We need a tracked robot with an arm that goes into a chemical incident before our people do. At the moment two people in suits walk in blind to find out what has leaked. The robot has to get there, open a locked door with its key, show us the scene, read flammable gas and oxygen where the hand is, and move things out of the way. We expect to build five a year.

It must pass an 800 mm doorway, climb building stairs of up to 35° and do at least 0.25 m/s on the flat. Keep it under 320 kg, which is what our van's ramp takes. The arm should reach at least 1.4 m from its shoulder and carry 18 kg at full stretch; that's a full can or case, picked up by its handle. It also needs to drag a hooked load aside with a 500 N pull, over half a metre or so. We want three hours of normal work on a charge. The operator sits up to 90 m away along the corridors, often behind concrete and steel, and needs live pictures and control the whole time. If contact is lost, everything must stop and the arm must not drop.

The one thing it can never do is set off the vapour it was sent to find, so treat the air around it as flammable from the moment it goes in. It gets hosed down after each job. On money, aim for about $150,000 a robot in parts and labour. With five a year there's nothing to spread a tooling bill over, so don't give me one. How it's made and who supplies it is up to you.

# The design

## What the stairs and the 18 kg ask for

I size everything at the 320 kg limit. On 35° stairs the tracks must push 320 × 9.81 × sin 35° = 1,800 N. At full stretch the 18 kg load hangs at most 1.56 m from the shoulder and asks 276 Nm. The arm's own weight, estimated at 29 kg centred 0.72 m out, adds 205 Nm. That makes about 481 Nm, which sets the shoulder.

## Six tracks on two axles

Stair nosings lie about 305 mm apart, so a 470 mm wheelbase bridges too few of them. One fixed track 1,292 mm between axles would bridge four. But turning it on a floor with friction 0.6 takes about 970 N a side, and each drive gives 150 Nm / 0.134 m = 1,120 N. So I keep 470 mm main tracks, which need about 350 N to turn, and add a pair of 411 mm flippers at each end. Laid flat, they give the same 1,292 mm.

Each hub carries a main wheel and a flipper wheel back to back, so two 400 W motors drive all six belts. Together they push 2,240 N at rated torque. At 120°/s the belts run at 2.09 × 0.134 = 0.28 m/s.

## One axle, two motions

Track and flipper turn about the same line. At each end of an axle, a fixed aluminium sleeve, bored 100 mm, sits in the 10 mm frame plate. The flippers' 146 mm housing tube turns on bronze bushes around the sleeves' inner ends. A hollow steel spindle on each outer end carries the hub on two taper roller bearings, and on the driven side a half shaft runs through it. One sleeve of each axle holds a track motor, the other a flipper motor. The rear axle is the front one turned half round.

Lifting the robot on both flipper pairs asks 320 × 9.81 / 2 × 0.411 = 645 Nm of each. The gearmotor is rated at 1,000 Nm. Eight M8 screws at 30 mm radius grip about 790 Nm (22 kN each, friction 0.15). Beyond that the flange slips up to 0.3° onto four dowels.

## Keeping vapour away from fifteen motors

A flameproof case round every motor and amplifier would be heavy, above all out on the arm. Instead, clean air at 500 Pa fills the hull, drive housings, arm and camera head, through hollow joints and short hoses. Before the computer and drives get power, works air purges them for 21 minutes. The hull's 46 litres get 12 litres a minute, or 5.5 changes of air. After that a 1.2 litre tank at 15.2 MPa holds about 180 litres of free air, which allows 1 litre a minute of leakage over three hours.

The hull is 3 mm folded sheet, welded to 8 mm end plates. Its lids close on 2 mm spacers, so the 3 mm foam gasket is always squeezed by a third.

## An arm with its motors inside

A motor on the joint's axis would roughly double the 140 mm width over the cheeks. I lay the shoulder and elbow motors inside the upper arm tube. A bevel head, a spur train in the hollow cheek and a 160:1 strain wave set take the torque to each joint. The motors' pinions, which reach 65 mm out from the tube's middle, set its 150 mm diameter, not strength: 481 Nm stresses it to about 15 MPa at its ring of screw holes.

| Axis | Needs | Rated |
|---|---|---|
| Shoulder | 481 Nm | 550 Nm |
| Elbow | 158 load + 62 own weight = 220 Nm | 270 Nm |
| Wrist pitch, yaw | 49 load + 6 hand = 55 Nm | 70 Nm |
| Wrist roll | 18 kg, 100 mm off axis: 18 Nm | 30 Nm |
| Torso | 481 × sin 18° = 149 Nm on a side slope | 150 Nm |

So the torso's drive could turn the stretched, loaded arm on side slopes up to 18°; the tipping limit below allows only 10°. On stairs the arm stays folded. Every arm motor has a spring brake, except the gripper's, whose worm locks itself.

The torso stands ahead of the hull, because inside it would take a 180 mm column out of the electronics bay. The price is tipping. With the flippers up, a stretched, loaded arm about balances the rest of the robot over the front axle. Laying the front flippers flat moves the tipping line 411 mm forward. An operator's slip must not tip the robot, so the controller unfolds the arm only while those flippers are flat and the computer's tilt sensor reads under 10°. Arm and load shift the loaded robot's centre of mass by 481 / (305 × 9.81) = 0.16 m. By my estimate that leaves it at least 150 mm inside the tracks' footprint, whichever way the arm points, and about 360 mm up. It would tip at 150 / 360 = tan 23°. Until the arm is folded again, the flippers stay down and the tracks stop at 10°.

## Hand, hook and eyes

Parallel jaws open to 100 mm on 55 mm links. The worm drive gives 15 Nm / 2 / 0.055 m = 136 N a finger. At friction 0.5 the pads hold only about 14 kg, so each finger has a notch that closes round a handle and carries the 18 kg by shape. With the hand level, the lower finger then takes all 177 N, which the self-locking worm has to hold. The worm set must be ordered to hold load and grip together, (177 + 136) × 0.055 = 17 Nm on one wheel, and may grow. A slotted socket tool takes a key's bow. A pump draws gas through one fingertip to a sensor in the forearm.

The arm's 18 kg is only 177 N, so dragging needs a winch. With its second layer full, the drum still pulls 15 Nm / 0.0195 m = 770 N before friction. It holds about a metre of working rope.

A camera on the arm alone loses the overview whenever the arm works, so a second one rides on a 270 mm boom round the torso, its lens 922 mm up. On a 35° slope the boom's estimated 8 kg asks 12 Nm of its 35 Nm drive. Pan and tilt have 3 Nm each; an estimated 3 kg head, 60 mm off its axis, asks 1.8 Nm.

## Power, cables and stopping

Two sealed 12 V, 45 Ah lead-acid batteries give 24 × 45 = 1,080 Wh, or 360 W for three hours. Lithium would be lighter, but the mass limit leaves room so far and the price aim favours lead. They are charged only with the box lid off, so hydrogen can escape.

Radio fails behind concrete, so a 100 m tether carries video, data and two stop loops. A broken loop, or 0.2 s without the computer's heartbeat, cuts the drives and closes the brakes. Cameras and gas reading stay on.

The arm's harness runs up the hollow torso and loops outside shoulder and elbow. Coils in the tubes let each section be plugged in before it closes.

## Making five a year without tooling

Forty track wheels a year don't pay for a casting pattern. They are turned from aluminium, with 15 lug pockets sunk by a slot cutter, and all eight on a robot are the same piece. Frame plates are laser-cut, with the sleeve seats milled. Flipper arms, drums and cheeks are milled from 6061. Shoulder and elbow share their cheeks, hubs, shafts and gears. Those gears are hobbed and case-hardened. Guide strips are sawn from polyethylene. Rubbing belts can charge the plain kind until it sparks, so strips and belts are both of conductive grades.

I buy the motors, reducers, three-axis wrist, belts, bearings, bellows and all electronics but the interlock board. The belts' 56 mm lug pitch is this robot's own, so their maker must confirm that they bring no mould charge.

## Building and servicing it

The frame comes first, then the flipper pairs. Each sleeve, spindle and motor goes in from outside as one cartridge, and comes out the same way. Wheels, belts and rollers follow, then the welded hull, winch and tank, torso, electronics, shoulder, upper arm, elbow, camera mast, forearm and gripper. Batteries lift out from under their own lids.

## Check against the brief

- **800 mm doorway:** met, 715 mm over the wheel screws, with the arm folded back and the boom parked 30° right of ahead, clear of the hand.
- **Under 320 kg:** not shown yet. The specified mass is 272 kg; my sum of the parts is nearer 287 kg. That leaves 33 kg for the protected electrical parts, the stronger worm set and the non-sparking covers, whose weights must be added first. To be weighed with them.
- **35° stairs:** thrust met, 2,240 N against 1,800 N. Grip and balance to be tested.
- **0.25 m/s:** met, 0.28 m/s.
- **1.4 m reach:** met, 1.57 m to the fingertips.
- **18 kg at full stretch:** not met yet. The arm's joints have the torque, on level ground with the front flippers flat, which the controller demands. The load must have a handle, and the gripper's worm set isn't yet rated to hold it (177 N on one finger, against 136 N of drive). What size holds 17 Nm on one wheel has to be settled with its maker; then the hold and the tipping limit are to be tested.
- **500 N pull:** 770 N before rope friction; to be tested.
- **Three hours:** to be tested; the batteries allow a 360 W average, the air tank 1 litre a minute of leakage. Steady climbing drains the batteries much sooner.
- **90 m away:** the 100 m tether is long enough; dragging it round corners is to be tested. Live pictures and control the whole time: not met yet, as a lost pressure shuts off both. Cameras, computer and link need protection that lets them stay on. The drives must still stop then, so the buyer must say whether a robot that can't move may wait to be fetched.
- **Stop on lost contact, arm held:** designed in; to be tested.
- **Key, gas reading, hosing down:** provided for; to be tested.
- **Flammable vapour:** not met yet; once changed, to be tested and assessed. The wrist camera, the intercom, the buttons, the purge vents' flow switches, the arm's outside plugs and the tether's connection lie outside the pressurised space, and the battery wiring, the interlock board and its pressure sensors stay live if pressure is lost; all of these need their own assessment. Those outside must give way to types certified for flammable gas; what stays live inside, and the gas pump and sensor, which take the vapour in, need explosion protection of their own. The size, weight and price of all these are still open. Knocks can spark too, bare aluminium on rusty steel or the steel hook on concrete: exposed aluminium needs non-sparking covers, and the hook a non-sparking alloy.
- **$150,000:** not costed; parts and labour must be priced before release. Shared pieces, lead batteries, a bought wrist and no moulds or patterns of our own serve it.

Weak spots that stay open:

- The flipper gear head is a short-duty type, and its maker must confirm the 1,000 Nm; failing that, it needs a bigger head.
- The front flippers rise past 36° only with the boom parked ahead. Reaching ahead needs the boom swung aside; to the left it widens the robot, to the right it doesn't.
- Every cold start costs 21 minutes of purging. I have to ask the buyer whether the crew can wait that long.
- Smooth objects over about 14 kg can't be held by the pads, and wet ones slip sooner.

The model that follows doesn't yet have the stronger worm set, the protected electrical parts or the non-sparking covers and hook. All of them hold up its release.

design.py (build123d, millimetres) builds the pieces and their assembly, and ends with product, the parts list, where each made piece names the folder of its shop programs. Its other words: bodies: what moves as one, the first standing still; joins: how the copies of a body hold; joints: a tree, each at 0 in the pose drawn; loops: pins that close a linkage; couples: gears, screws, belts and cables; cables: drawn only; order: each copy with the way it comes from, and how far; show: about six seconds of the product at work; slings: cloth or cord fast to two bodies; yearly: how many are made in a year; spec: the ratings, loads, sizes and flows of such a product; drives: what moves each axis; tools: tool points with their payload; tolerances: datums, sizes and fits that matter, by piece. Part 1 of 6:

FILE: design.py
"""Tracked hazmat response robot: six cleated tracks, a pressurised chassis, a six-axis arm and a camera boom."""

from contextlib import contextmanager
from functools import cache
from math import asin, atan2, cos, degrees, hypot, pi, radians, sin, tan

from build123d import *


# ---------------------------------------------------------------- main sizes and pose

AXLE_X, AXLE_Z, HALF_WIDTH = 235, 150, 356
FLOOR_Z, DECK_Z = 316, 520
BAY_FRONT, BAY_REAR, BAY_Y = 225, -425, 160
TORSO_X, TORSO_Y, SHOULDER_Z = 326, 50, 720
UPPER_ARM, FOREARM, FOREARM_OFFSET, HAND_LENGTH = 665, 600, 165, 289
BOOM_LENGTH, BOOM_Z, TILT_Z = 270, 543, 850

FRONT_LIFT, REAR_LIFT = 35.5, 61.5  # flippers, up from flat
UPPER_ARM_ANGLE, FOREARM_ANGLE, HAND_ANGLE = 106.5, -34, -16  # up from level
BOOM_ANGLE, PAN_ANGLE = 106, -45  # left of straight ahead

PILOT = 0.06  # play of a spigot, on the diameter
PRESS, TIGHT = 0.05, 0.08  # interference on the diameter: of a ground seat, and of one that is turned to suit its measured bore
SEAT, JOURNAL = 0.01, 0.005  # a bearing seat's radius is so much under its ring's, as N7; a journal's so much over, as k5; half of each for miniature bearings
SLIP = 0.03  # a dowel is pressed into one piece; its hole in the other is reamed so much over size
LEAD = 0.5  # lead-in chamfer
PITCH = {2.5: 0.45, 3: 0.5, 4: 0.7, 5: 0.8, 6: 1, 8: 1.25, 10: 1.5, 12: 1.75}
CLEAR = {2.5: 2.9, 3: 3.4, 4: 4.5, 5: 5.5, 6: 6.6, 8: 9, 10: 11, 12: 13.5}
HEAD = {2.5: 4.5, 3: 5.5, 4: 7, 5: 8.5, 6: 10, 8: 13, 10: 16}
COUNTERBORE = {3: 6.5, 4: 8, 5: 10, 6: 11, 8: 15, 10: 18}
KEY = {2.5: 2, 3: 2.5, 4: 3, 5: 4, 6: 5, 8: 6, 10: 8}
SMALL_KEY = {3: 2, 4: 2.5, 5: 3, 6: 4, 8: 5, 10: 6}
GLAND_PITCH = 1.5

ALU, SHEET, STEEL, ALLOY, STAINLESS = "aluminium 6061-T6", "aluminium 5052-H32", "steel C45", "alloy steel 42CrMo4", "stainless steel 303"
GEAR_STEEL = "case-hardening steel 16MnCr5"
BRIGHT, PALE, GREY, DARK, BLACK = "aluminium", "#a9abad paint", "#6c6e70 paint", "#3c3d3f paint", "#18181a paint"
CENTRE = [(0, 0)]
CUT = Mode.SUBTRACT

# ---------------------------------------------------------------- features


def polar(r, angle):
    return r * cos(radians(angle)), r * sin(radians(angle))


def circle_of(d, count, start=0):
    """Evenly spaced points on a bolt circle."""
    return [polar(d / 2, start + k * 360 / count) for k in range(count)]


def moved(points, by):
    return [(x + by[0], y + by[1]) for x, y in points]


def corners(x, y):
    return [(x, y), (-x, y), (-x, -y), (x, -y)]


def outline(points):
    """A closed sketch; a third number rounds that corner."""
    with BuildSketch() as flat:
        Polygon(*[p[:2] for p in points], align=None)
        for x, y, r in (p for p in points if len(p) > 2):
            fillet(flat.vertices().sort_by_distance((x, y, 0))[0], r)
    return flat.sketch


def oblong(x0, x1, y0, y1, r=0):
    return outline([(x, y, r) if r else (x, y) for x, y in ((x0, y0), (x1, y0), (x1, y1), (x0, y1))])


def raise_up(sketch, z0, z1, on=Plane.XY, mode=Mode.ADD):
    """Extrudes a sketch from z0 to z1 above a plane."""
    extrude(on.offset(z0).location * sketch, z1 - z0, dir=on.z_dir, mode=mode)


def turn(points, on=Plane.XY, mode=Mode.ADD):
    """Revolves a half section of (radius, height) about the plane's normal; a third number chamfers that corner."""
    section = []
    for before, point, after in zip(points[-1:] + points[:-1], points, points[1:] + points[:1]):
        here = Vector(point[:2])
        section += [here + (Vector(other[:2]) - here).normalized() * point[2] for other in (before, after)] if len(point) > 2 else [here]
    with BuildSketch(Plane(on.origin, on.x_dir, -on.y_dir)) as half:
        Polygon(*section, align=None)
    revolve(half.sketch, Axis(on.origin, on.z_dir), mode=mode)


def rounds(d, points, z0, z1, on=Plane.XY, mode=Mode.ADD):
    with Locations(*[on.location * Pos(x, y, (z0 + z1) / 2) for x, y in points]):
        Cylinder(d / 2, abs(z1 - z0), mode=mode)


def holes(d, points, z0, z1, on=Plane.XY):
    rounds(d, points, z0, z1, on, CUT)


def counterbored(m, points, far, seat, face, on=Plane.XY):
    """Clearance holes from the far face, opened up for a cap head between seat and face."""
    holes(CLEAR[m], points, far, face, on)
    holes(COUNTERBORE[m], points, seat, face, on)


def countersunk(m, points, far, face, on=Plane.XY):
    holes(CLEAR[m], points, far, face, on)
    depth = (2.24 * m - CLEAR[m]) / 2
    with Locations(*[on.location * Pos(x, y, face) * Rot(0 if face > far else 180, 0, 0) for x, y in points]):
        Cone(CLEAR[m] / 2, 1.12 * m, depth, align=(Align.CENTER, Align.CENTER, Align.MAX), mode=CUT)


def radial(angle, z=0):
    """The plane whose normal points outward from the Z axis at that angle and height; its Y is up."""
    return Plane((0, 0, z), polar(1, angle + 90), polar(1, angle))


def radial_holes(d, angles, z, r0, r1):
    with Locations(*[radial(a, z).location * Pos(0, 0, (r0 + r1) / 2) for a in angles]):
        Cylinder(d / 2, r1 - r0, mode=CUT)


def spaced(count, start=0):
    return [start + k * 360 / count for k in range(count)]


def gear_outline(module, teeth, pressure_angle, backlash):
    """Involute teeth, the first of them on X."""
    pitch, angle, step = module * teeth / 2, radians(pressure_angle), 360 / teeth
    base, root, tip = pitch * cos(angle), pitch - 1.25 * module, pitch + module
    foot = max(base, root + module / 4)

    def half_tooth(r):
        roll = max((r / base) ** 2 - 1, 0) ** 0.5
        return degrees((pi * module / 2 - backlash) / (2 * pitch) + tan(angle) - angle - roll + atan2(roll, 1))

    flank = [foot + (tip - foot) * k / 4 for k in range(5)]
    with BuildSketch() as wheel:
        with BuildLine():
            for a in spaced(teeth):
                Spline([polar(r, a - half_tooth(r)) for r in flank])
                Line(polar(tip, a - half_tooth(tip)), polar(tip, a + half_tooth(tip)))
                Spline([polar(r, a + half_tooth(r)) for r in flank])
                Polyline(polar(foot, a + half_tooth(foot)), polar(root, a + 0.4 * step), polar(root, a + 0.6 * step), polar(foot, a + step - half_tooth(foot)))
        make_face()
    return wheel.sketch


def keyway(width, top, z0, z1):
    raise_up(oblong(0, top, -width / 2, width / 2), z0, z1, mode=CUT)


ALONG_X = Plane.YZ  # points are (y, z), heights are x
ALONG_Y = Plane.ZX  # points are (z, x), heights are y
FROM_RIGHT = Plane.XZ  # points are (x, z), heights are -y

# ---------------------------------------------------------------- the parts list

PIECES, PLACES, BODIES, JOINS, JOINTS, COUPLES, DRIVES, CABLES = {}, {}, {"frame": []}, [], [], [], [], []
STEPS = [[]]


def made(name, material, finish, **more):
    PIECES[name] = {"folder": name.lower().replace(" ", "_"), "material": material, "finish": finish, **more}
    return cache


def bought(name, sold_as, finish="steel", **more):
    PIECES[name] = {"bought": sold_as, "finish": finish, **more}
    return cache


def thread(d, points, z0, z1, on=Plane.XY, male=False, pitch=None):
    """The threads of a bought part."""
    ends = [[list(on.from_local_coords((x, y, z))) for z in (z0, z1)] for x, y in points]
    return [{"male": male, "d": d, "pitch": pitch or PITCH[d], "from": a, "to": b} for a, b in ends]


def spot(frame, x=0, y=0, z=0):
    return [round(v, 3) for v in (frame * Pos(x, y, z)).position]


def way(frame, x=0, y=0, z=1):
    return [round(v, 6) for v in ((frame * Pos(x, y, z)).position - frame.position).normalized()]


def place(piece, body, at):
    PLACES.setdefault(piece, []).append(at)
    BODIES.setdefault(body, []).append(copy := f"{piece}-{len(PLACES[piece])}")
    return copy


def step(copies, coming, travel=250):
    how = {"in_place": coming} if isinstance(coming, str) else coming if isinstance(coming, dict) else {"from": list(coming), "travel": travel}
    STEPS[-1].append({"put": copies, **how})


def fit(piece, body, at, coming=None, travel=250, **joins):
    """Puts one copy in, along its own Z unless told; joins: press=copy, weld=[copies] and so on."""
    copy = place(piece, body, at)
    step([copy], coming or way(at), travel)
    for kind, others in joins.items():
        JOINS.extend([copy, other, kind] for other in ([others] if isinstance(others, str) else others))
    return copy


def fit_all(piece, body, frame, points, z, travel=100):
    copies = [place(piece, body, frame * Pos(x, y, z)) for x, y in points]
    step(copies, way(frame), travel)
    return copies


def fit_unit(parts, at, coming=None, travel=250):
    """Puts in the parts of one bought unit together: (piece, body) each."""
    copies = [place(piece, body, at) for piece, body in parts]
    step(copies, coming or way(at), travel)
    return copies


@contextmanager
def bench(name, coming, travel=400):
    """What is fitted inside is built aside, then put in as one."""
    STEPS.append([])
    yield
    steps = STEPS.pop()
    STEPS[-1] += [{"group": name, "steps": steps}, {"put": ["@" + name], "from": list(coming), "travel": travel}]


def hinge(name, on, moves, frame, limits=None, axis=(0, 0, 1), **more):
    JOINTS.append({"name": name, "type": "hinge", "on": on, "moves": moves, "at": spot(frame), "axis": way(frame, *axis), **({"range": list(limits)} if limits else {}), **more})


def drive(joint, by, rated, peak, speed, **more):
    DRIVES.append({"joint": joint, "by": list(by), "rated": rated, "peak": peak, "speed": speed, "brake": True, **more})


def gearing(follows, driver, ratio, between):
    COUPLES.append({"follows": follows, "drive": driver, "ratio": ratio, "between": list(between), "unit": True})


FLIP = Rot(180, 0, 0)
WORLD = Location()
UP, DOWN, AHEAD, ASTERN, LEFT, RIGHT = (0, 0, 1), (0, 0, -1), (1, 0, 0), (-1, 0, 0), (0, 1, 0), (0, -1, 0)

# ---------------------------------------------------------------- standard parts

SCREW_STANDARD = {"Cap": "ISO4762", "Button": "ISO7380", "Sunk": "ISO10642", "Hex": "ISO4017", "Set": "ISO4026"}
BUTTON = {3: (5.7, 1.65), 4: (7.6, 2.2), 5: (9.5, 2.75), 6: (10.5, 3.3), 8: (14, 4.4)}
HEXAGON = {8: (13, 5.3), 10: (16, 6.4), 12: (18, 7.5)}


def hexagon(across_flats):
    return outline(circle_of(across_flats / cos(pi / 6), 6))


@cache
def make_screw(kind, m, length):
    r = m / 2
    with BuildPart() as screw:
        shank = [(0, -length), (r, -length, min(0.12 * m, 0.6))]
        if kind == "Cap":
            turn(shank + [(r, 0), (HEAD[m] / 2, 0), (HEAD[m] / 2, m, 0.1 * m), (0, m)])
            raise_up(hexagon(KEY[m]), 0.45 * m, m, mode=CUT)
        elif kind == "Button":
            d, h = BUTTON[m]
            turn(shank + [(r, 0), (d / 2, 0), (d / 2, 0.15 * h), (0.4 * d, 0.65 * h), (0.22 * d, h), (0, h)])
            raise_up(hexagon(SMALL_KEY[m]), 0.4 * h, h, mode=CUT)
        elif kind == "Sunk":
            turn(shank + [(r, -0.62 * m), (1.12 * m, 0), (0, 0)])
            raise_up(hexagon(SMALL_KEY[m]), -0.44 * m, 0, mode=CUT)
        elif kind == "Hex":
            turn(shank + [(r, 0), (0, 0)])
            raise_up(hexagon(HEXAGON[m][0]), 0, HEXAGON[m][1])
        else:
            turn(shank + [(r, 0), (0, 0)])
            raise_up(hexagon(r), -0.4 * length, 0, mode=CUT)
    return screw.part


def screws(kind, m, length, body, frame, points, z, under=False, finish="zinc steel", spare=25):
    """Screws whose heads bear at z of the frame, from above or from under it. Cap screws are class 12.9, the others 10.9; all go in with sealing thread locker."""
    name = f"{kind} screw M{m}x{length}"
    PIECES.setdefault(name, {"bought": f"{SCREW_STANDARD[kind]} M{m}x{length}", "finish": finish})
    if under:
        frame, points, z = frame * FLIP, [(x, -y) for x, y in points], -z
    return fit_all(name, body, frame, points, z, length + spare)


def radial_screws(kind, m, length, body, frame, angles, z, r):
    for angle in angles:
        screws(kind, m, length, body, frame * radial(angle, z).location, CENTRE, r, finish="blackened steel")


@cache
def make_ring(bore, outside, width):
    """A washer, seal, spacer or bearing ring, standing on z = 0."""
    with BuildPart() as ring:
        turn([(bore / 2, 0), (outside / 2, 0), (outside / 2, width), (bore / 2, width)])
    return ring.part


BEARINGS = {  # bore, outside, width, name, grams
    "625": (5, 16, 5, "deep groove ball bearing 625-2RS, 5 x 16 x 5", 5),
    "708": (8, 22, 7, "angular contact ball bearing 708, 8 x 22 x 7", 12),
    "6001": (12, 28, 8, "BEARING 6001", 22),
    "6002": (15, 32, 9, "deep groove ball bearing 6002-2RS, 15 x 32 x 9", 30),
    "6205": (25, 52, 15, "deep groove ball bearing 6205-2RS, 25 x 52 x 15", 128),
    "6805": (25, 37, 7, "deep groove ball bearing 6805-2RS, 25 x 37 x 7", 22),
    "6807": (35, 47, 7, "deep groove ball bearing 6807-2RS, 35 x 47 x 7", 29),
    "6814": (70, 90, 10, "thin-section ball bearing 6814-2RS, 70 x 90 x 10", 135),
    "32009": (45, 75, 20, "tapered roller bearing 32009 X, 45 x 75 x 20", 340),
}
for number, (*_, sold_as, grams) in BEARINGS.items():
    bought(f"Bearing {number} inner", sold_as, grams=round(0.4 * grams))
    bought(f"Bearing {number} outer", sold_as, grams=round(0.6 * grams))


def make_bearing(number, ring):
    bore, outside, width = BEARINGS[number][:3]
    race = bore + 0.32 * (outside - bore)
    return make_ring(bore, race, width) if ring == "inner" else make_ring(race + 0.2, outside, width)


def bearing(number, inner_body, outer_body, at, coming=None, shaft=None, seat=None):
    inner, outer = fit_unit([(f"Bearing {number} inner", inner_body), (f"Bearing {number} outer", outer_body)], at, coming, 150)
    JOINS.extend([ring, other, "press"] for ring, other in ((inner, shaft), (outer, seat)) if other)
    return inner, outer


def lip_seal(shaft, bore, width, body, at, seat, coming=None):
    bought(name := f"Lip seal {shaft}x{bore}x{width}", f"radial shaft seal DIN 3760 A {shaft} x {bore} x {width}", "black rubber", material="rubber NBR")
    return fit(name, body, at, coming, 100, press=seat)


@cache
def make_lip_seal(shaft, bore, width):
    with BuildPart() as seal:
        lip, case = shaft / 2 - 0.1, bore / 2
        turn([(case, 0), (case, width), (lip + 1, width), (lip, width / 3), (lip + 2, width / 3), (lip + 2.5, width - 2), (case - 2, width - 2), (case - 2, 0)])
    return seal.part


def o_ring(bore, cord, body, at):
    bought(name := f"O-ring {bore}x{cord}", f"ORING {bore}x{cord}", "black rubber", material="rubber NBR")
    return fit(name, body, at, "opened")


@cache
def make_o_ring(bore, cord):
    with BuildPart() as ring:
        Torus((bore + cord) / 2, cord / 2)
    return ring.part


def washer(bore, outside, thickness, body, frame, points, z, travel=100):
    bought(name := f"Washer {bore}x{outside}x{thickness}", f"plain washer {bore} x {outside} x {thickness}", "stainless steel")
    return fit_all(name, body, frame, points, z, travel)


def dowels(d, length, body, frame, points, z, into, travel=100):
    bought(name := f"Dowel {d}x{length}", f"ISO2338 {d}x{length}")
    JOINS.extend([pin, into, "press"] for pin in fit_all(name, body, frame, points, z, travel))


@cache
def make_dowel(d, length):
    with BuildPart() as pin:
        turn([(0, 0), (d / 2, 0, 0.1 * d), (d / 2, length, 0.1 * d), (0, length)])
    return pin.part


@bought("Gland", "GLAND M16", "nickel")
def make_gland():
    with BuildPart() as gland:
        turn([(5.25, -8), (8, -8), (8, 0), (7.6, 0), (7.6, 5.5), (10.6, 5.5), (10.6, 19), (7.6, 25), (5.25, 25)])
        raise_up(hexagon(19), 0, 3.5)
        holes(10.5, CENTRE, 0, 3.5)
    return gland.part


def grommet(*bores, hole=14, squeeze=0.4):
    """bores: (diameter, y)."""
    with BuildPart() as body:
        turn([(0, -3), (hole / 2 + squeeze, -3), (hole / 2 + squeeze, 0), (hole / 2 + 2, 0), (hole / 2 + 2, 2, 1), (0, 2)])
        for d, y in bores:
            holes(d, [(0, y)], -3, 2)
    return body.part


PLUG_HOLE = 20  # an axle motor's plug passes it
TWIN_LEAD_Y, TWIN_HOSE_Y = -2.5, 3.5


@bought("Grommet", "open grommet, bore 9, for a 14 mm hole", "black rubber", material="rubber NBR")
def make_grommet():  # air passes beside its lead
    return grommet((9, 0))


@bought("Cable seal", "split sealing grommet that grips an 8 mm cable, for a 20 mm hole", "black rubber", material="rubber NBR")
def make_cable_seal():
    return grommet((8, 0), hole=PLUG_HOLE, squeeze=0.7)


@bought("Twin seal", "sealing grommet that grips a 6 mm cable and a 3 mm hose, for a 14 mm hole", "black rubber", material="rubber NBR")
def make_twin_seal():
    return grommet((6, TWIN_LEAD_Y), (3, TWIN_HOSE_Y))


SEAL_HOLE, SEAL_LONG, NIPPLE_HIGH = 4.5, 5, 10


@bought("Hose seal", "sealing sleeve that grips a 3 mm hose or lead, for a 4.5 mm hole", "black rubber", material="rubber NBR")
def make_hose_seal():
    return make_ring(3, SEAL_HOLE + 0.3, SEAL_LONG)


@bought("Hose nipple", "barbed nipple M5 with sealing face, for a hose 4 x 2.5", "brass", threads=thread(5, CENTRE, 0, -8, male=True))
def make_hose_nipple():
    with BuildPart() as nipple:
        turn([(0, -8), (2.5, -8, LEAD), (2.5, 0), (1.4, 0), (1.4, 6), (1.8, 6), (1.3, NIPPLE_HIGH), (0, NIPPLE_HIGH)])
        raise_up(hexagon(8), 0, 3)
        holes(2, CENTRE, -8, NIPPLE_HIGH)
    return nipple.part


@bought("Pressure transducer", "gauge pressure transducer 0 to 3 kPa, 5 V, output 0.5 to 4.5 V, with the outside air's port in its M5 stud", "stainless steel", grams=15, threads=thread(5, CENTRE, 0, -5, male=True))
def make_pressure_transducer():
    with BuildPart() as sensor:
        turn([(0, -5), (2.5, -5), (2.5, 0), (6, 0), (6, 11, 1), (0, 11)])
    return sensor.part


VENT_D, VENT_STUD, VENT_HIGH = 6, 4, 12


@bought("Purge vent", "check valve M6, bore 3, opens at 650 Pa, with flame arrester and a sealed flow switch that is set from 1 to 6 litres a minute", "blackened steel", grams=8, threads=thread(VENT_D, CENTRE, 0, -VENT_STUD, male=True))
def make_purge_vent():
    with BuildPart() as vent:
        turn([(0, -VENT_STUD), (VENT_D / 2, -VENT_STUD, LEAD), (VENT_D / 2, 0), (4.75, 0), (4.75, VENT_HIGH, 1), (0, VENT_HIGH)])
        raise_up(hexagon(10), 0, 4)
    return vent.part


# ---------------------------------------------------------------- running gear
# The pieces on an axle are built along Z, with z the distance from the vehicle's middle plane.

WHEEL_D, WHEEL_WIDTH, WHEEL_GAP, WHEEL_WEB = 260, 83, 10, 10
MAIN_WHEEL = HALF_WIDTH - WHEEL_WIDTH
FLIPPER_WHEEL = MAIN_WHEEL - WHEEL_GAP - WHEEL_WIDTH
WHEEL_FACE = FLIPPER_WHEEL + WHEEL_WIDTH
POCKETS, POCKET_D, POCKET_DEPTH, POCKET_WIDTH = 15, 36, 9.5, 32
COVER_D, COVER_SEAT = 246, 345
BELT_WIDTH, BELT_THICK, CLEAT_HIGH, CLEAT_LONG = 81, 8, 12, 37
LUG_D, LUG_HIGH, LUG_WIDTH = 30, 8, 28
TIP_D, TIP = 210, (411, -25)
FLIPPER_ROLLER_D, FLIPPER_ROLLER = 78, (212, 41)
TRACK_ROLLER_D, TRACK_ROLLER_Z = 66, 211
ROLLER_WIDTH, ROLLER_START, ROLLER_SLOT = 76, 6, 20
HOUSING_D, HOUSING_END, HOUSING_WEB = 146, 128, 8
ROOT_FACE, FRAME_IN, FRAME_OUT, BLADE_IN, BLADE_OUT = 148, 150, BAY_Y, 163, 178
SLEEVE_D, SLEEVE_BORE, SLEEVE_FLANGE, SLEEVE_END = 112, 100, 170, 205
BUSH_D, BUSH_FLANGE, BUSH_START, BUSH_PLAY, END_FLOAT = 118, 123, 112, 0.2, 0.5  # pressing a bush in takes 0.06 of its play
MOTOR_FACE, SPINDLE_FLANGE = 201, 219
HUB_D, HUB_START, HUB_END, HUB_BEARINGS = 104, 232, 342, (242, 305)
TIP_BEARINGS, TIP_BOLTS, TIP_FLANGE = (184, 232), circle_of(50, 6), BLADE_OUT + 5
SLEEVE_BOLTS, SPINDLE_BOLTS, MOTOR_BOLTS = circle_of(146, 6), circle_of(115, 12, 15), circle_of(68, 8, 22.5)
ARM_BOLTS, WEB_BOLTS = circle_of(134, 8, 22.5), circle_of(60, 8)
ARM_DOWELS, WEB_DOWELS = circle_of(134, 2, 90), circle_of(60, 4, 22.5)  # they carry the flippers' torque
FLANGE_ROOM = 0.15  # the flipper motor's flange is ordered with its dowel holes so much over size; its pilot centres it
SLEEVE_DOWELS, SPINDLE_DOWELS, MOTOR_DOWELS = circle_of(146, 3, 90), circle_of(115, 4, 30), circle_of(68, 4)  # they carry a motor's reaction to the frame
DOWEL_POSITION = 0.02  # the diameter of the zone for each dowel hole between sleeve and spindle
SEAL_LEAD, SEAL_LEAD_ANGLE = 1.5, 30  # the mouth of a sleeve's seat eases its O-ring in
WHEEL_BOLTS, WHEEL_TAPS = circle_of(128, 6, 15), circle_of(128, 6, -15)
DRIVE_BOLTS = circle_of(88, 6, 15)
LEAD_ANGLE, LEAD_Z, LEAD_R = 150, 190, 97  # where a motor's lead leaves its sleeve
AIR_ANGLE, WEB_AIR = 180, circle_of(98, 2, 90)  # the air's way into a sleeve and through the housing's web
TRACK_SENSOR, SENSOR_SEAT, TRACK_VENT = radial(-LEAD_ANGLE, -35), 56.68, radial(-LEAD_ANGLE, -95)  # in the drive housing's wall
JACK_Z, JACK_LONG = BLADE_IN + 7.5, 25  # the screw that sets a belt's tension
ROLLER_WASHER, ROLLER_SUNK, ROLLER_FOOT_D = (8.4, 20, 2), 10, 60  # a roller's axle is clamped between its foot and a wide washer
PRY_WIDE, PRY_DEEP, PRY_R = 10, 13, 119  # two notches in a wheel's rim let a lever under its cover
TIE = (110, 0)
STRIP_MIDDLE, STRIP_BOTTOM, STRIP_HIGH, STRIP_LONG, STRIP_WIDE = 210, -121, 42, 286, 75
STRIP_BOLTS = [(-56, 25), (56, 25)]
RAIL_Z, RAIL_HIGH, RAIL_LONG = 29, 55, 338
RAIL_BOLTS = [(x, 35) for x in (-84, 0, 84)]
POST_IN, POST_OUT = 259, 271
POST_SPACERS = [(0, 112), (0, 168)]
CROSS_X, CROSS_THICK, FRAME_BOTTOM = 120, 15, 75
CROSS_BOLTS_Z, CHASSIS_BOLTS_Y, BELLY_BOLTS_Y = (100, 230, 295), (-100, 0, 100), (-110, 0, 110)
CROSS_DOWELS_Z = 165  # a dowel in each cross plate's end keeps the sleeves of an axle in line
CROSS_DOWELS = [(end * CROSS_X, CROSS_DOWELS_Z) for end in (1, -1)]
SHAFT_HEX, SHAFT_START = 24, 177

PITCH_R = (WHEEL_D + BELT_THICK) / 2
POCKET_ANGLE = 360 / POCKETS
FLIPPER_PHASE = -(degrees(2 * AXLE_X / PITCH_R) + FRONT_LIFT + REAR_LIFT) / 2 % (POCKET_ANGLE / 2)  # all lugs sit in their pockets
MAIN_PHASE = -(FLIPPER_PHASE + REAR_LIFT) % POCKET_ANGLE


@made("Frame plate", ALU, GREY)
def make_frame_plate():
    with BuildPart() as plate:
        with BuildSketch(Plane.XY.offset(FRAME_IN)):
            half = [(AXLE_X - 30, FRAME_BOTTOM), (AXLE_X - 30, 215), (172, 250), (172, FLOOR_Z)]
            Polygon(*half, *[(-x, z) for x, z in half[::-1]], align=None)
            with Locations((AXLE_X, AXLE_Z), (-AXLE_X, AXLE_Z)):
                Circle(86)
        extrude(amount=FRAME_OUT - FRAME_IN)
        for end in (1, -1):
            r, cone = SLEEVE_D / 2, FRAME_OUT - SEAL_LEAD / tan(radians(SEAL_LEAD_ANGLE))
            turn([(0, FRAME_IN), (r, FRAME_IN), (r, cone), (r + SEAL_LEAD, FRAME_OUT), (0, FRAME_OUT)], Plane(origin=(end * AXLE_X, AXLE_Z, 0)), CUT)
            holes(10, moved(SLEEVE_DOWELS, (end * AXLE_X, AXLE_Z)), FRAME_IN, FRAME_OUT)
            holes(8, [(end * AXLE_X + x, AXLE_Z + z) for x, z in SLEEVE_BOLTS], FRAME_IN, FRAME_OUT)
            x, z = polar(LEAD_R, LEAD_ANGLE)
            holes(PLUG_HOLE, [(end * (AXLE_X + x), AXLE_Z + z)], FRAME_IN, FRAME_OUT)
            holes(7, [(end * (AXLE_X - LEAD_R), AXLE_Z)], FRAME_IN, FRAME_OUT)
            countersunk(8, [(end * CROSS_X, z) for z in CROSS_BOLTS_Z], FRAME_IN, FRAME_OUT)
        holes(CLEAR[10], POST_SPACERS, FRAME_IN, FRAME_OUT)
        holes(6, CROSS_DOWELS, FRAME_IN, FRAME_OUT)
        holes(ROLLER_SLOT + 10, [(0, TRACK_ROLLER_Z)], FRAME_IN, FRAME_OUT)  # for a driver to the roller's screw
    return plate.part


@made("Cross plate", ALU, GREY)
def make_cross_plate():
    with BuildPart() as plate:
        raise_up(oblong(-FRAME_IN, FRAME_IN, FRAME_BOTTOM, FLOOR_Z), -CROSS_THICK / 2, CROSS_THICK / 2)
        raise_up(oblong(-105, 105, FRAME_BOTTOM + 40, FLOOR_Z - 45, 25), -CROSS_THICK / 2, CROSS_THICK / 2, mode=CUT)
        for s in (1, -1):
            holes(8, [(z, 0) for z in CROSS_BOLTS_Z], s * FRAME_IN, s * (FRAME_IN - 22), ALONG_X)
            holes(6, [(CROSS_DOWELS_Z, 0)], s * FRAME_IN, s * (FRAME_IN - 14), ALONG_X)
        holes(8, [(0, y) for y in CHASSIS_BOLTS_Y], FLOOR_Z, FLOOR_Z - 22, ALONG_Y)
        holes(5, [(0, y) for y in BELLY_BOLTS_Y], FRAME_BOTTOM, FRAME_BOTTOM + 14, ALONG_Y)
    return plate.part


BELLY_THICK = 3
BELLY_BOLTS = [(end * CROSS_X, y) for end in (1, -1) for y in BELLY_BOLTS_Y]


@made("Belly plate", SHEET, GREY)
def make_belly_plate():
    with BuildPart() as plate:
        raise_up(oblong(-145, 145, -FRAME_OUT, FRAME_OUT, 8), 0, BELLY_THICK)
        holes(CLEAR[5], BELLY_BOLTS, 0, BELLY_THICK)
    return plate.part


@made("Post spacer", ALU, GREY)
def make_post_spacer():
    with BuildPart() as spacer:
        turn([(0, FRAME_OUT), (20, FRAME_OUT, LEAD), (20, POST_IN, LEAD), (0, POST_IN)])
        holes(10, CENTRE, FRAME_OUT, FRAME_OUT + 26)
        holes(10, CENTRE, POST_IN, POST_IN - 26)
    return spacer.part


@made("Rail post", ALU, GREY)
def make_rail_post():
    with BuildPart() as post:
        half = [(104, 42, 6), (104, 66, 10), (48, 122, 10), (48, 200, 10), (22, 244, 10)]
        raise_up(outline(half + [(-x, z, r) for x, z, r in half[::-1]]), POST_IN, POST_OUT)
        x, z = CLEAR[8] / 2, (ROLLER_SLOT + CLEAR[8]) / 2
        raise_up(oblong(-x, x, TRACK_ROLLER_Z - z, TRACK_ROLLER_Z + z, 1.2), POST_IN, POST_OUT, mode=CUT)
        countersunk(10, POST_SPACERS, POST_IN, POST_OUT)
        holes(12, [(x, RAIL_Z + z) for x, z in RAIL_BOLTS], POST_IN, POST_OUT)
        holes(6, [((POST_IN + POST_OUT) / 2, 0)], TRACK_ROLLER_Z, half[-1][1], ALONG_Y)
    return post.part


def guide(length, high, bolts):
    with BuildPart() as strip:
        raise_up(outline([(-length / 2, 0), (length / 2, 0), (length / 2 - high, high), (high - length / 2, high)]), 0, STRIP_WIDE)
        holes(CLEAR[12], bolts, 0, STRIP_WIDE)
    return strip.part


@made("Side rail", "HDPE conductive", "black plastic")
def make_side_rail():
    return guide(RAIL_LONG, RAIL_HIGH, RAIL_BOLTS)


@made("Guide strip", "HDPE conductive", "black plastic")
def make_guide_strip():
    return guide(STRIP_LONG, STRIP_HIGH, STRIP_BOLTS)


@made("Drive housing", ALU, GREY)
def make_drive_housing():
    with BuildPart() as housing:
        half = [(HOUSING_D / 2, HOUSING_END, LEAD), (BUSH_D / 2, HOUSING_END, LEAD), (BUSH_D / 2, BUSH_START - 1), (57, BUSH_START - 1), (57, HOUSING_WEB), (16, HOUSING_WEB, LEAD)]
        turn(half + [(r, -z, *edge) for r, z, *edge in half[::-1]])
        holes(CLEAR[8], WEB_BOLTS, -HOUSING_WEB, HOUSING_WEB)
        holes(8, WEB_DOWELS, -HOUSING_WEB, HOUSING_WEB)
        holes(9, WEB_AIR, -HOUSING_WEB, HOUSING_WEB)
        for d, port in ((5, TRACK_SENSOR), (VENT_D, TRACK_VENT)):
            holes(d, CENTRE, 50, HOUSING_D, port)
        for s in (1, -1):
            holes(6, ARM_BOLTS, s * HOUSING_END, s * (HOUSING_END - 16))
            holes(6, ARM_DOWELS, s * HOUSING_END, s * (HOUSING_END - 12))
    return housing.part


ARM_SEAT = HOUSING_END + 12


@made("Flipper arm A", ALU, DARK)
def make_flipper_arm_a():
    with BuildPart() as arm:
        with BuildSketch(Plane.XY.offset(HOUSING_END)):  # root and crank
            Circle(84)
            add(outline([polar(84, -76), (130, -52, 10), (130, 52, 10), polar(84, 76)]))
        extrude(amount=BLADE_IN - HOUSING_END)
        raise_up(oblong(-90, 94, -90, 90), ROOT_FACE, BLADE_IN, mode=CUT)  # clear of the frame
        raise_up(outline([(94, -112, 12), (320, -112, 30), (TIP[0] + 44, -58, 30), (TIP[0] + 44, 8, 30), (FLIPPER_ROLLER[0], 78, 60), (94, 56, 6)]), BLADE_IN, BLADE_OUT)
        holes(BUSH_D, CENTRE, HOUSING_END, ROOT_FACE)
        counterbored(6, ARM_BOLTS, HOUSING_END, ARM_SEAT, ROOT_FACE)
        counterbored(10, [TIE], HOUSING_END, BLADE_OUT - 12, BLADE_OUT)
        holes(6 + SLIP, ARM_DOWELS, HOUSING_END, ROOT_FACE)
        holes(30, [TIP], BLADE_IN, BLADE_OUT)
        holes(6, moved(TIP_BOLTS, TIP), BLADE_IN, BLADE_OUT)
        holes(12, [(STRIP_MIDDLE + x, STRIP_BOTTOM + y) for x, y in STRIP_BOLTS], BLADE_IN, BLADE_OUT)
        for width, depth in ((CLEAR[8], BLADE_OUT - BLADE_IN), (ROLLER_WASHER[1] + 1, ROLLER_SUNK)):
            with BuildSketch(Plane.XY.offset(BLADE_IN)), Locations(FLIPPER_ROLLER):
                SlotCenterToCenter(ROLLER_SLOT, width, rotation=90)
            extrude(amount=depth, mode=CUT)
        holes(6, [(JACK_Z, FLIPPER_ROLLER[0])], FLIPPER_ROLLER[1], 80, ALONG_Y)
    return arm.part


@made("Flipper arm B", ALU, DARK)
def make_flipper_arm_b():
    arm = make_flipper_arm_a()
    with BuildPart() as other:
        mirror(arm, Plane.XZ)
    return other.part


@made("Flipper tie", ALU, DARK)
def make_flipper_tie():
    with BuildPart() as tie:
        turn([(0, -HOUSING_END), (17.5, -HOUSING_END, LEAD), (17.5, HOUSING_END, LEAD), (0, HOUSING_END)])
        for s in (1, -1):
            holes(10, CENTRE, s * HOUSING_END, s * (HOUSING_END - 28))
    return tie.part


@made("Pivot bush", "phosphor bronze", "bronze")
def make_pivot_bush():
    with BuildPart() as bush:
        r, bore, face = (BUSH_D + TIGHT) / 2, (SLEEVE_D + BUSH_PLAY) / 2, FRAME_IN - END_FLOAT
        turn([(bore, BUSH_START, LEAD), (r, BUSH_START, LEAD), (r, ROOT_FACE), (BUSH_FLANGE / 2, ROOT_FACE), (BUSH_FLANGE / 2, face), (bore, face, LEAD)])
    return bush.part


SLEEVE_SEAL = 122


@made("Axle sleeve", ALU, BRIGHT)
def make_axle_sleeve():
    with BuildPart() as sleeve:
        r, root = SLEEVE_D / 2 - 0.05, 54
        groove = [(r, SLEEVE_SEAL - 1.7), (root, SLEEVE_SEAL - 1.7), (root, SLEEVE_SEAL + 1.7), (r, SLEEVE_SEAL + 1.7)]
        turn([(SLEEVE_BORE / 2, 108, LEAD), (r, 108, 1), *groove, (r, FRAME_OUT), (82, FRAME_OUT, LEAD), (82, SLEEVE_FLANGE, LEAD), (65, SLEEVE_FLANGE), (65, SLEEVE_END, LEAD), (SLEEVE_BORE / 2, SLEEVE_END, LEAD)])
        holes(CLEAR[8], SLEEVE_BOLTS, FRAME_OUT, SLEEVE_FLANGE)
        holes(10 + SLIP, SLEEVE_DOWELS, FRAME_OUT, SLEEVE_FLANGE)
        holes(6, SPINDLE_BOLTS, SLEEVE_END, SLEEVE_END - 16)
        holes(8, SPINDLE_DOWELS, SLEEVE_END, SLEEVE_END - 11)
        radial_holes(PLUG_HOLE, [LEAD_ANGLE], LEAD_Z, 45, 66)
        radial_holes(5, [AIR_ANGLE], LEAD_Z, 45, 66)
    return sleeve.part


NUT_Z, SPINDLE_END = HUB_BEARINGS[1] + 20, 337


@made("Spindle", STEEL, "blackened steel")
def make_spindle():  # M45 x 1.5 for a KM9 lock nut
    with BuildPart() as spindle:
        pilot = (SLEEVE_BORE - PILOT) / 2
        turn([(15, MOTOR_FACE + 4), (25, MOTOR_FACE + 4), (25, MOTOR_FACE, LEAD), (pilot, MOTOR_FACE, LEAD), (pilot, SLEEVE_END), (65, SLEEVE_END, LEAD), (65, SPINDLE_FLANGE, LEAD), (26, SPINDLE_FLANGE),
              (26, HUB_BEARINGS[0], LEAD), (22.5 + JOURNAL, HUB_BEARINGS[0]), (22.5 + JOURNAL, NUT_Z - 3), (21.2, NUT_Z - 3), (21.2, NUT_Z), (22.5, NUT_Z), (22.5, SPINDLE_END, 1), (15, SPINDLE_END, LEAD)])
        holes(CLEAR[6], SPINDLE_BOLTS, SLEEVE_END, SPINDLE_FLANGE)
        holes(CLEAR[8], MOTOR_BOLTS, MOTOR_FACE, SPINDLE_FLANGE)
        holes(8 + SLIP, SPINDLE_DOWELS, SLEEVE_END, SLEEVE_END + 9.5)
        holes(8 + SLIP, MOTOR_DOWELS, MOTOR_FACE, MOTOR_FACE + 12.5)
    return spindle.part


@bought("Lock nut", "bearing lock nut KM9, M45 x 1.5, self-locking", grams=120, threads=thread(45, CENTRE, 0, 10, pitch=1.5))
def make_lock_nut():
    with BuildPart() as nut:
        turn([(22.5, 0), (27, 0), (32.5, 3), (32.5, 10), (22.5, 10)])
        with PolarLocations(32.5, 4), Locations((0, 0, 5)):
            Box(5, 6, 10, mode=CUT)
    return nut.part


TRACK_MOTOR = "brushless gear motor 24 V 400 W, 150:1, with Hall sensors, spring brake, a loop-through socket and a flying lead with a keyed 18 mm plug"
FLIPPER_MOTOR = "brushless gear motor 24 V 250 W, 1500:1 short-duty planetary head of 110 mm as in 1000 to 2000 Nm nut runners, dowelled flange output, with absolute encoder, spring brake and a flying lead with a keyed 18 mm plug"
MOTOR_TAPS = thread(8, MOTOR_BOLTS, MOTOR_FACE, MOTOR_FACE - 16)


@bought("Track motor", TRACK_MOTOR, BLACK, grams=4900, threads=MOTOR_TAPS)
def make_track_motor():
    with BuildPart() as case:
        turn([(0, 18), (25, 18), (25, 24), (35, 24, 2), (35, 46), (38, 46, 1), (38, 115), (40, 115, 1), (40, MOTOR_FACE, 1), (25, MOTOR_FACE), (25, MOTOR_FACE + 3), (20.1, MOTOR_FACE + 3), (20.1, 170), (0, 170)])
        holes(8, MOTOR_BOLTS, MOTOR_FACE, MOTOR_FACE - 16)
        holes(8, MOTOR_DOWELS, MOTOR_FACE, MOTOR_FACE - 12)
    return case.part


@bought("Track motor output", TRACK_MOTOR, grams=300)
def make_track_motor_output():
    with BuildPart() as output:
        rounds(40, CENTRE, 170.1, MOTOR_FACE + 3)
        raise_up(hexagon(SHAFT_HEX), SHAFT_START - 1, MOTOR_FACE + 3, mode=CUT)
    return output.part


@bought("Flipper motor", FLIPPER_MOTOR, BLACK, grams=7000, threads=MOTOR_TAPS)
def make_flipper_motor():
    with BuildPart() as case:
        turn([(0, 44), (25.1, 44), (25.1, 24), (55, 24, 2), (55, 105, 1), (48, 105), (48, 150, 2), (40, 150), (40, MOTOR_FACE, 1), (25, MOTOR_FACE), (25, MOTOR_FACE + 3), (0, MOTOR_FACE + 3)])
        holes(8, MOTOR_BOLTS, MOTOR_FACE, MOTOR_FACE - 16)
        holes(8, MOTOR_DOWELS, MOTOR_FACE, MOTOR_FACE - 12)
    return case.part


@bought("Flipper motor output", FLIPPER_MOTOR, grams=900, threads=thread(8, WEB_BOLTS, HOUSING_WEB, 23.5))
def make_flipper_motor_output():
    with BuildPart() as output:
        turn([(0, 2), (15.97, 2, LEAD), (15.97, HOUSING_WEB), (40, HOUSING_WEB), (40, 23.5), (25, 23.5), (25, 43.9), (0, 43.9)])
        holes(8, WEB_BOLTS, HOUSING_WEB, 23.5)
        holes(8 + FLANGE_ROOM, WEB_DOWELS, HOUSING_WEB, HOUSING_WEB + 13)
    return output.part


@made("Wheel hub", ALU, GREY)
def make_wheel_hub():
    with BuildPart() as hub:
        r, seat, inner, outer = (HUB_D - PILOT) / 2, 37.5 - SEAT, HUB_BEARINGS[0] + 20, HUB_BEARINGS[1]
        turn([(seat, HUB_START, LEAD), (r, HUB_START, 1), (r, WHEEL_FACE), (76, WHEEL_FACE, LEAD), (76, MAIN_WHEEL, LEAD), (r, MAIN_WHEEL), (r, HUB_END, 1), (seat, HUB_END, LEAD), (seat, outer), (33, outer), (33, inner), (seat, inner)])
        holes(CLEAR[8], WHEEL_BOLTS, WHEEL_FACE, MAIN_WHEEL)
        holes(8, DRIVE_BOLTS, HUB_END, HUB_END - 20)
    return hub.part


@made("Track wheel", ALU, BRIGHT)
def make_track_wheel():
    with BuildPart() as wheel:
        r, seat = WHEEL_D / 2, COVER_SEAT - MAIN_WHEEL
        turn([(HUB_D / 2, 0, LEAD), (r, 0, 1), (r, WHEEL_WIDTH, 1), (COVER_D / 2, WHEEL_WIDTH, LEAD), (COVER_D / 2, seat), (115, seat), (115, WHEEL_WEB), (HUB_D / 2, WHEEL_WEB, LEAD)])
        holes(POCKET_D, circle_of(WHEEL_D + POCKET_D - 2 * POCKET_DEPTH, POCKETS), (WHEEL_WIDTH - POCKET_WIDTH) / 2, (WHEEL_WIDTH + POCKET_WIDTH) / 2)
        holes(CLEAR[8], WHEEL_BOLTS, 0, WHEEL_WEB)
        holes(8, WHEEL_TAPS, 0, WHEEL_WEB)
        for s in (1, -1):
            raise_up(oblong(s * PRY_R, s * (r + 10), -PRY_WIDE / 2, PRY_WIDE / 2, 4.5), WHEEL_WIDTH - PRY_DEEP, WHEEL_WIDTH, mode=CUT)
    return wheel.part


SHAFT_FACE, COVER_FACE = HUB_END + 8, HALF_WIDTH - 3


@made("Half shaft", ALLOY, "blackened steel")
def make_half_shaft():
    with BuildPart() as shaft:
        pilot, hex_end = 37.5 - SEAT - PILOT / 2, MOTOR_FACE + 3
        turn([(0, hex_end), (14, hex_end), (14, HUB_END - 3), (pilot, HUB_END - 3, LEAD), (pilot, HUB_END), (52, HUB_END, LEAD), (52, SHAFT_FACE, LEAD), (0, SHAFT_FACE)])
        raise_up(hexagon(SHAFT_HEX - 0.1), SHAFT_START, hex_end)
        holes(CLEAR[8], DRIVE_BOLTS, HUB_END, SHAFT_FACE)
    return shaft.part


def wheel_cover(bolts):
    with BuildPart() as cover:
        r = (COVER_D + TIGHT) / 2
        turn([(0, SHAFT_FACE), (r - 5, SHAFT_FACE), (r - 5, COVER_SEAT), (r, COVER_SEAT, LEAD), (r, COVER_FACE, LEAD), (0, COVER_FACE)])
        if bolts:
            holes(CLEAR[8], bolts, SHAFT_FACE, COVER_FACE)
    return cover.part


@made("Plain cover", ALU, BRIGHT)
def make_plain_cover():
    return wheel_cover([])


@made("Drive cover", ALU, BRIGHT)
def make_drive_cover():
    return wheel_cover(DRIVE_BOLTS)


TIP_SEAT = TIP_BEARINGS[1] + 15
TIP_FLOOR = WHEEL_FACE - 12

@made("Tip wheel", ALU, PALE)
def make_tip_wheel():
    with BuildPart() as wheel:
        r, seat, middle = TIP_D / 2, 26 - SEAT, FLIPPER_WHEEL + WHEEL_WIDTH / 2
        groove = [(r, middle - POCKET_WIDTH / 2), (r - POCKET_DEPTH, middle - POCKET_WIDTH / 2), (r - POCKET_DEPTH, middle + POCKET_WIDTH / 2), (r, middle + POCKET_WIDTH / 2)]
        turn([(seat, TIP_BEARINGS[0], LEAD), (37, TIP_BEARINGS[0]), (37, FLIPPER_WHEEL), (r, FLIPPER_WHEEL, 1), *groove, (r, WHEEL_FACE, 2), (92, WHEEL_FACE), (87, WHEEL_FACE - 5), (42, WHEEL_FACE - 5, LEAD), (42, TIP_FLOOR), (seat, TIP_FLOOR, LEAD),
              (seat, TIP_BEARINGS[1]), (23, TIP_BEARINGS[1]), (23, TIP_BEARINGS[0] + 15), (seat, TIP_BEARINGS[0] + 15)])
        turn([(37, FLIPPER_WHEEL), (89, FLIPPER_WHEEL), (89, FLIPPER_WHEEL + 64), (37, FLIPPER_WHEEL + 64)], mode=CUT)
    return wheel.part


@made("Tip axle", STEEL, "blackened steel")
def make_tip_axle():
    with BuildPart() as axle:
        pilot = 15 - PILOT / 2
        turn([(0, BLADE_IN + 1), (pilot, BLADE_IN + 1, LEAD), (pilot, BLADE_OUT), (33, BLADE_OUT, LEAD), (33, TIP_FLANGE, LEAD), (15, TIP_FLANGE), (15, TIP_BEARINGS[0]), (12.5, TIP_BEARINGS[0]), (12.5, TIP_SEAT, LEAD), (0, TIP_SEAT)])
        countersunk(6, TIP_BOLTS, BLADE_OUT, TIP_FLANGE)
        holes(10, CENTRE, TIP_SEAT, TIP_SEAT - 24)
    return axle.part


@made("Tip cap", ALU, BRIGHT)
def make_tip_cap():
    with BuildPart() as cap:
        r, top = 26 - SEAT + TIGHT / 2, WHEEL_FACE - 3
        turn([(0, top - 2), (18, top - 2), (18, TIP_SEAT + 0.5), (r, TIP_SEAT + 0.5, LEAD), (r, TIP_FLOOR), (37, TIP_FLOOR), (37, top, 2), (21, top), (18, top + 3.5), (11, top + 6), (0, top + 6)])
    return cap.part


ROLLER_SEAT = ROLLER_START + ROLLER_WIDTH - 5


def roller(d):
    with BuildPart() as body:
        seat, a, b = 16 - SEAT, ROLLER_START, ROLLER_START + ROLLER_WIDTH
        turn([(seat, a, LEAD), (d / 2, a, 1.5), (d / 2, b, 1.5), (seat, b, LEAD), (seat, ROLLER_SEAT - 9), (14, ROLLER_SEAT - 9), (14, a + 9), (seat, a + 9)])
    return body.part


@made("Flipper roller", ALU, BRIGHT)
def make_flipper_roller():
    return roller(FLIPPER_ROLLER_D)


@made("Track roller", ALU, BRIGHT)
def make_track_roller():
    return roller(TRACK_ROLLER_D)


@made("Roller axle", ALLOY, "blackened steel")
def make_roller_axle():
    with BuildPart() as axle:
        turn([(0, 0), (ROLLER_FOOT_D / 2, 0, LEAD), (ROLLER_FOOT_D / 2, 5, LEAD), (9.5, 5), (9.5, ROLLER_START), (7.5 + JOURNAL, ROLLER_START), (7.5 + JOURNAL, ROLLER_SEAT, LEAD), (0, ROLLER_SEAT)])
        holes(8, CENTRE, 0, 20)
        holes(8, CENTRE, ROLLER_SEAT, ROLLER_SEAT - 20)
    return axle.part


def belt_runs(wheels):
    """The headings in and out of each wheel (x, y, r), going round anticlockwise; r is negative where the belt bends backward."""
    out = [atan2(b[1] - a[1], b[0] - a[0]) - asin((b[2] - a[2]) / hypot(b[0] - a[0], b[1] - a[1])) for a, b in zip(wheels, wheels[1:] + wheels[:1])]
    return [(before, before + (after - before) % (2 * pi) - 2 * pi * (wheel[2] < 0)) for wheel, before, after in zip(wheels, out[-1:] + out[:-1], out)]


def on_wheel(wheel, heading, out):
    return Vector(wheel[0] + (wheel[2] + out) * sin(heading), wheel[1] - (wheel[2] + out) * cos(heading))


def belt_loop(wheels, out):
    """The area inside a line that lies so far outside the belt's running face."""
    arcs = [[on_wheel(wheel, h, out) for h in (a, (a + b) / 2, b)] for wheel, (a, b) in zip(wheels, belt_runs(wheels))]
    with BuildSketch() as area:
        with BuildLine():
            for arc, following in zip(arcs, arcs[1:] + arcs[:1]):
                ThreePointArc(*arc)
                Line(arc[2], following[0])
        make_face()
    return area.sketch


def track_belt(wheels, phase):
    runs, half, legs = belt_runs(wheels), BELT_THICK / 2, []
    for k in range(len(wheels)):  # a straight, then the arc on the next wheel
        wheel, (a, b) = wheels[(k + 1) % len(wheels)], runs[(k + 1) % len(wheels)]
        legs += [((on_wheel(wheel, a, 0) - on_wheel(wheels[k], a, 0)).length, wheel, a, None), (abs((b - a) * (wheel[2] + half)), wheel, a, b)]
    length = sum(leg[0] for leg in legs)
    count = round(length / (PITCH_R * radians(POCKET_ANGLE)))

    def along(s, out):
        s %= length
        for size, wheel, a, b in legs:
            if s <= size:
                return on_wheel(wheel, a, out) + Vector(cos(a), sin(a)) * (s - size) if b is None else on_wheel(wheel, a + (b - a) * s / size, out)
            s -= size

    stations = [PITCH_R * radians(phase - 5 * POCKET_ANGLE) + k * length / count for k in range(count)]
    top, c = BELT_THICK + CLEAT_HIGH, CLEAT_LONG / 2
    cleat = [(-c - 1, half + 1), (2 - c, top), (0, top), (c - 2, top), (c + 1, half + 1), (0, half + 1)]
    with BuildPart() as belt:
        with BuildSketch() as lugs:
            with Locations(*[along(s, LUG_D / 2 - LUG_HIGH) for s in stations]):
                Circle(LUG_D / 2)
            add(belt_loop(wheels, half), mode=Mode.INTERSECT)
        extrude(amount=LUG_WIDTH / 2, both=True)
        with BuildSketch():
            add(belt_loop(wheels, BELT_THICK))
            add([outline([tuple(along(s + ds, out))[:2] for ds, out in cleat]) for s in stations])
            add(belt_loop(wheels, 0), mode=CUT)
        extrude(amount=BELT_WIDTH / 2, both=True)
    return belt.part


@bought("Main belt", "cleated track belt, corded conductive rubber, 81 wide, 56 pitch, 33 lugs", "black rubber", material="rubber NR", grams=2900)
def make_main_belt():
    dip = -(TRACK_ROLLER_D / 2 + CLEAT_HIGH + BELT_THICK)
    return track_belt([(-AXLE_X, AXLE_Z, WHEEL_D / 2), (AXLE_X, AXLE_Z, WHEEL_D / 2), (0, TRACK_ROLLER_Z, dip)], MAIN_PHASE)


@bought("Flipper belt", "cleated track belt, corded conductive rubber, 81 wide, 30 lugs, 1670 long on its cords", "black rubber", material="rubber NR", grams=2600)
def make_flipper_belt():  # it is taut with its roller in the middle of the slot
    dip = -(FLIPPER_ROLLER_D / 2 + CLEAT_HIGH + BELT_THICK)
    return track_belt([(0, 0, WHEEL_D / 2), (*TIP, TIP_D / 2), (*FLIPPER_ROLLER, dip)], FLIPPER_PHASE)


def side(s):
    """Z out to the left (s = 1) or to the right (s = -1)."""
    return Plane((0, 0, 0), (1, 0, 0), (0, s, 0)).location


def fit_roller(piece, name, carrier, at, grip, jack):
    """A tension roller, clamped in its slot by a screw from behind; a jack screw, with its tip at jack, bears on that screw or its washer."""
    with bench(name, way(at)):
        axle = fit("Roller axle", carrier, at)
        bearing("6002", carrier, name, at * Pos(0, 0, ROLLER_START), shaft=axle)
        wheel = fit(piece, name, at, press=f"Bearing 6002 outer-{len(PLACES['Bearing 6002 outer'])}")
        bearing("6002", carrier, name, at * Pos(0, 0, ROLLER_SEAT - 9), shaft=axle, seat=wheel)
        washer(*ROLLER_WASHER, carrier, at, CENTRE, ROLLER_SEAT)
        screws("Hex", 8, 16, carrier, at, CENTRE, ROLLER_SEAT + 2)
    washer(*ROLLER_WASHER, carrier, at * FLIP, CENTRE, grip, travel=25)
    screws("Cap", 8, 30 if grip > 10 else 25, carrier, at, CENTRE, -grip - ROLLER_WASHER[2], under=True)
    screws("Set", 6, JACK_LONG, carrier, at * jack.location, CENTRE, JACK_LONG)
    hinge(name, carrier, name, at * Pos(0, 0, ROLLER_START + ROLLER_WIDTH / 2), axis=(0, 0, way(at)[1]))
    return wheel


def fit_guide(piece, body, at, bolts):
    fit(piece, body, at)
    washer(13, 24, 2.5, body, at, bolts, STRIP_WIDE)
    screws("Hex", 12, 90, body, at, bolts, STRIP_WIDE + 2.5)


# The rear axle is the front one turned half round: each has its track motor on side -1 and its flipper motor on side 1.
ENDS = {"front": (Pos(AXLE_X, 0, AXLE_Z), FRONT_LIFT), "rear": (Rot(0, 0, 180) * Pos(AXLE_X, 0, AXLE_Z), REAR_LIFT)}
FLANKS = {"right": WORLD * side(-1), "left": Rot(0, 0, 180) * side(-1)}
WHEELS = {}

plates = {"right": fit("Frame plate", "frame", FLANKS["right"])}
for end in (1, -1):
    fit("Cross plate", "frame", Pos(end * CROSS_X, 0, 0) * ALONG_X.location, LEFT)
plates["left"] = fit("Frame plate", "frame", FLANKS["left"])
for name, flank in FLANKS.items():
    dowels(6, 24, "frame", flank, CROSS_DOWELS, FRAME_OUT - 24, plates[name])
    screws("Sunk", 8, 25, "frame", flank, [(end * CROSS_X, z) for end in (1, -1) for z in CROSS_BOLTS_Z], FRAME_OUT)
    for point in POST_SPACERS:
        fit("Post spacer", "frame", flank * Pos(*point))
    screws("Cap", 10, 30, "frame", flank, POST_SPACERS, FRAME_IN, under=True)
fit("Belly plate", "frame", Pos(0, 0, FRAME_BOTTOM - BELLY_THICK), DOWN)
screws("Button", 5, 12, "frame", WORLD, BELLY_BOLTS, FRAME_BOTTOM - BELLY_THICK, under=True)
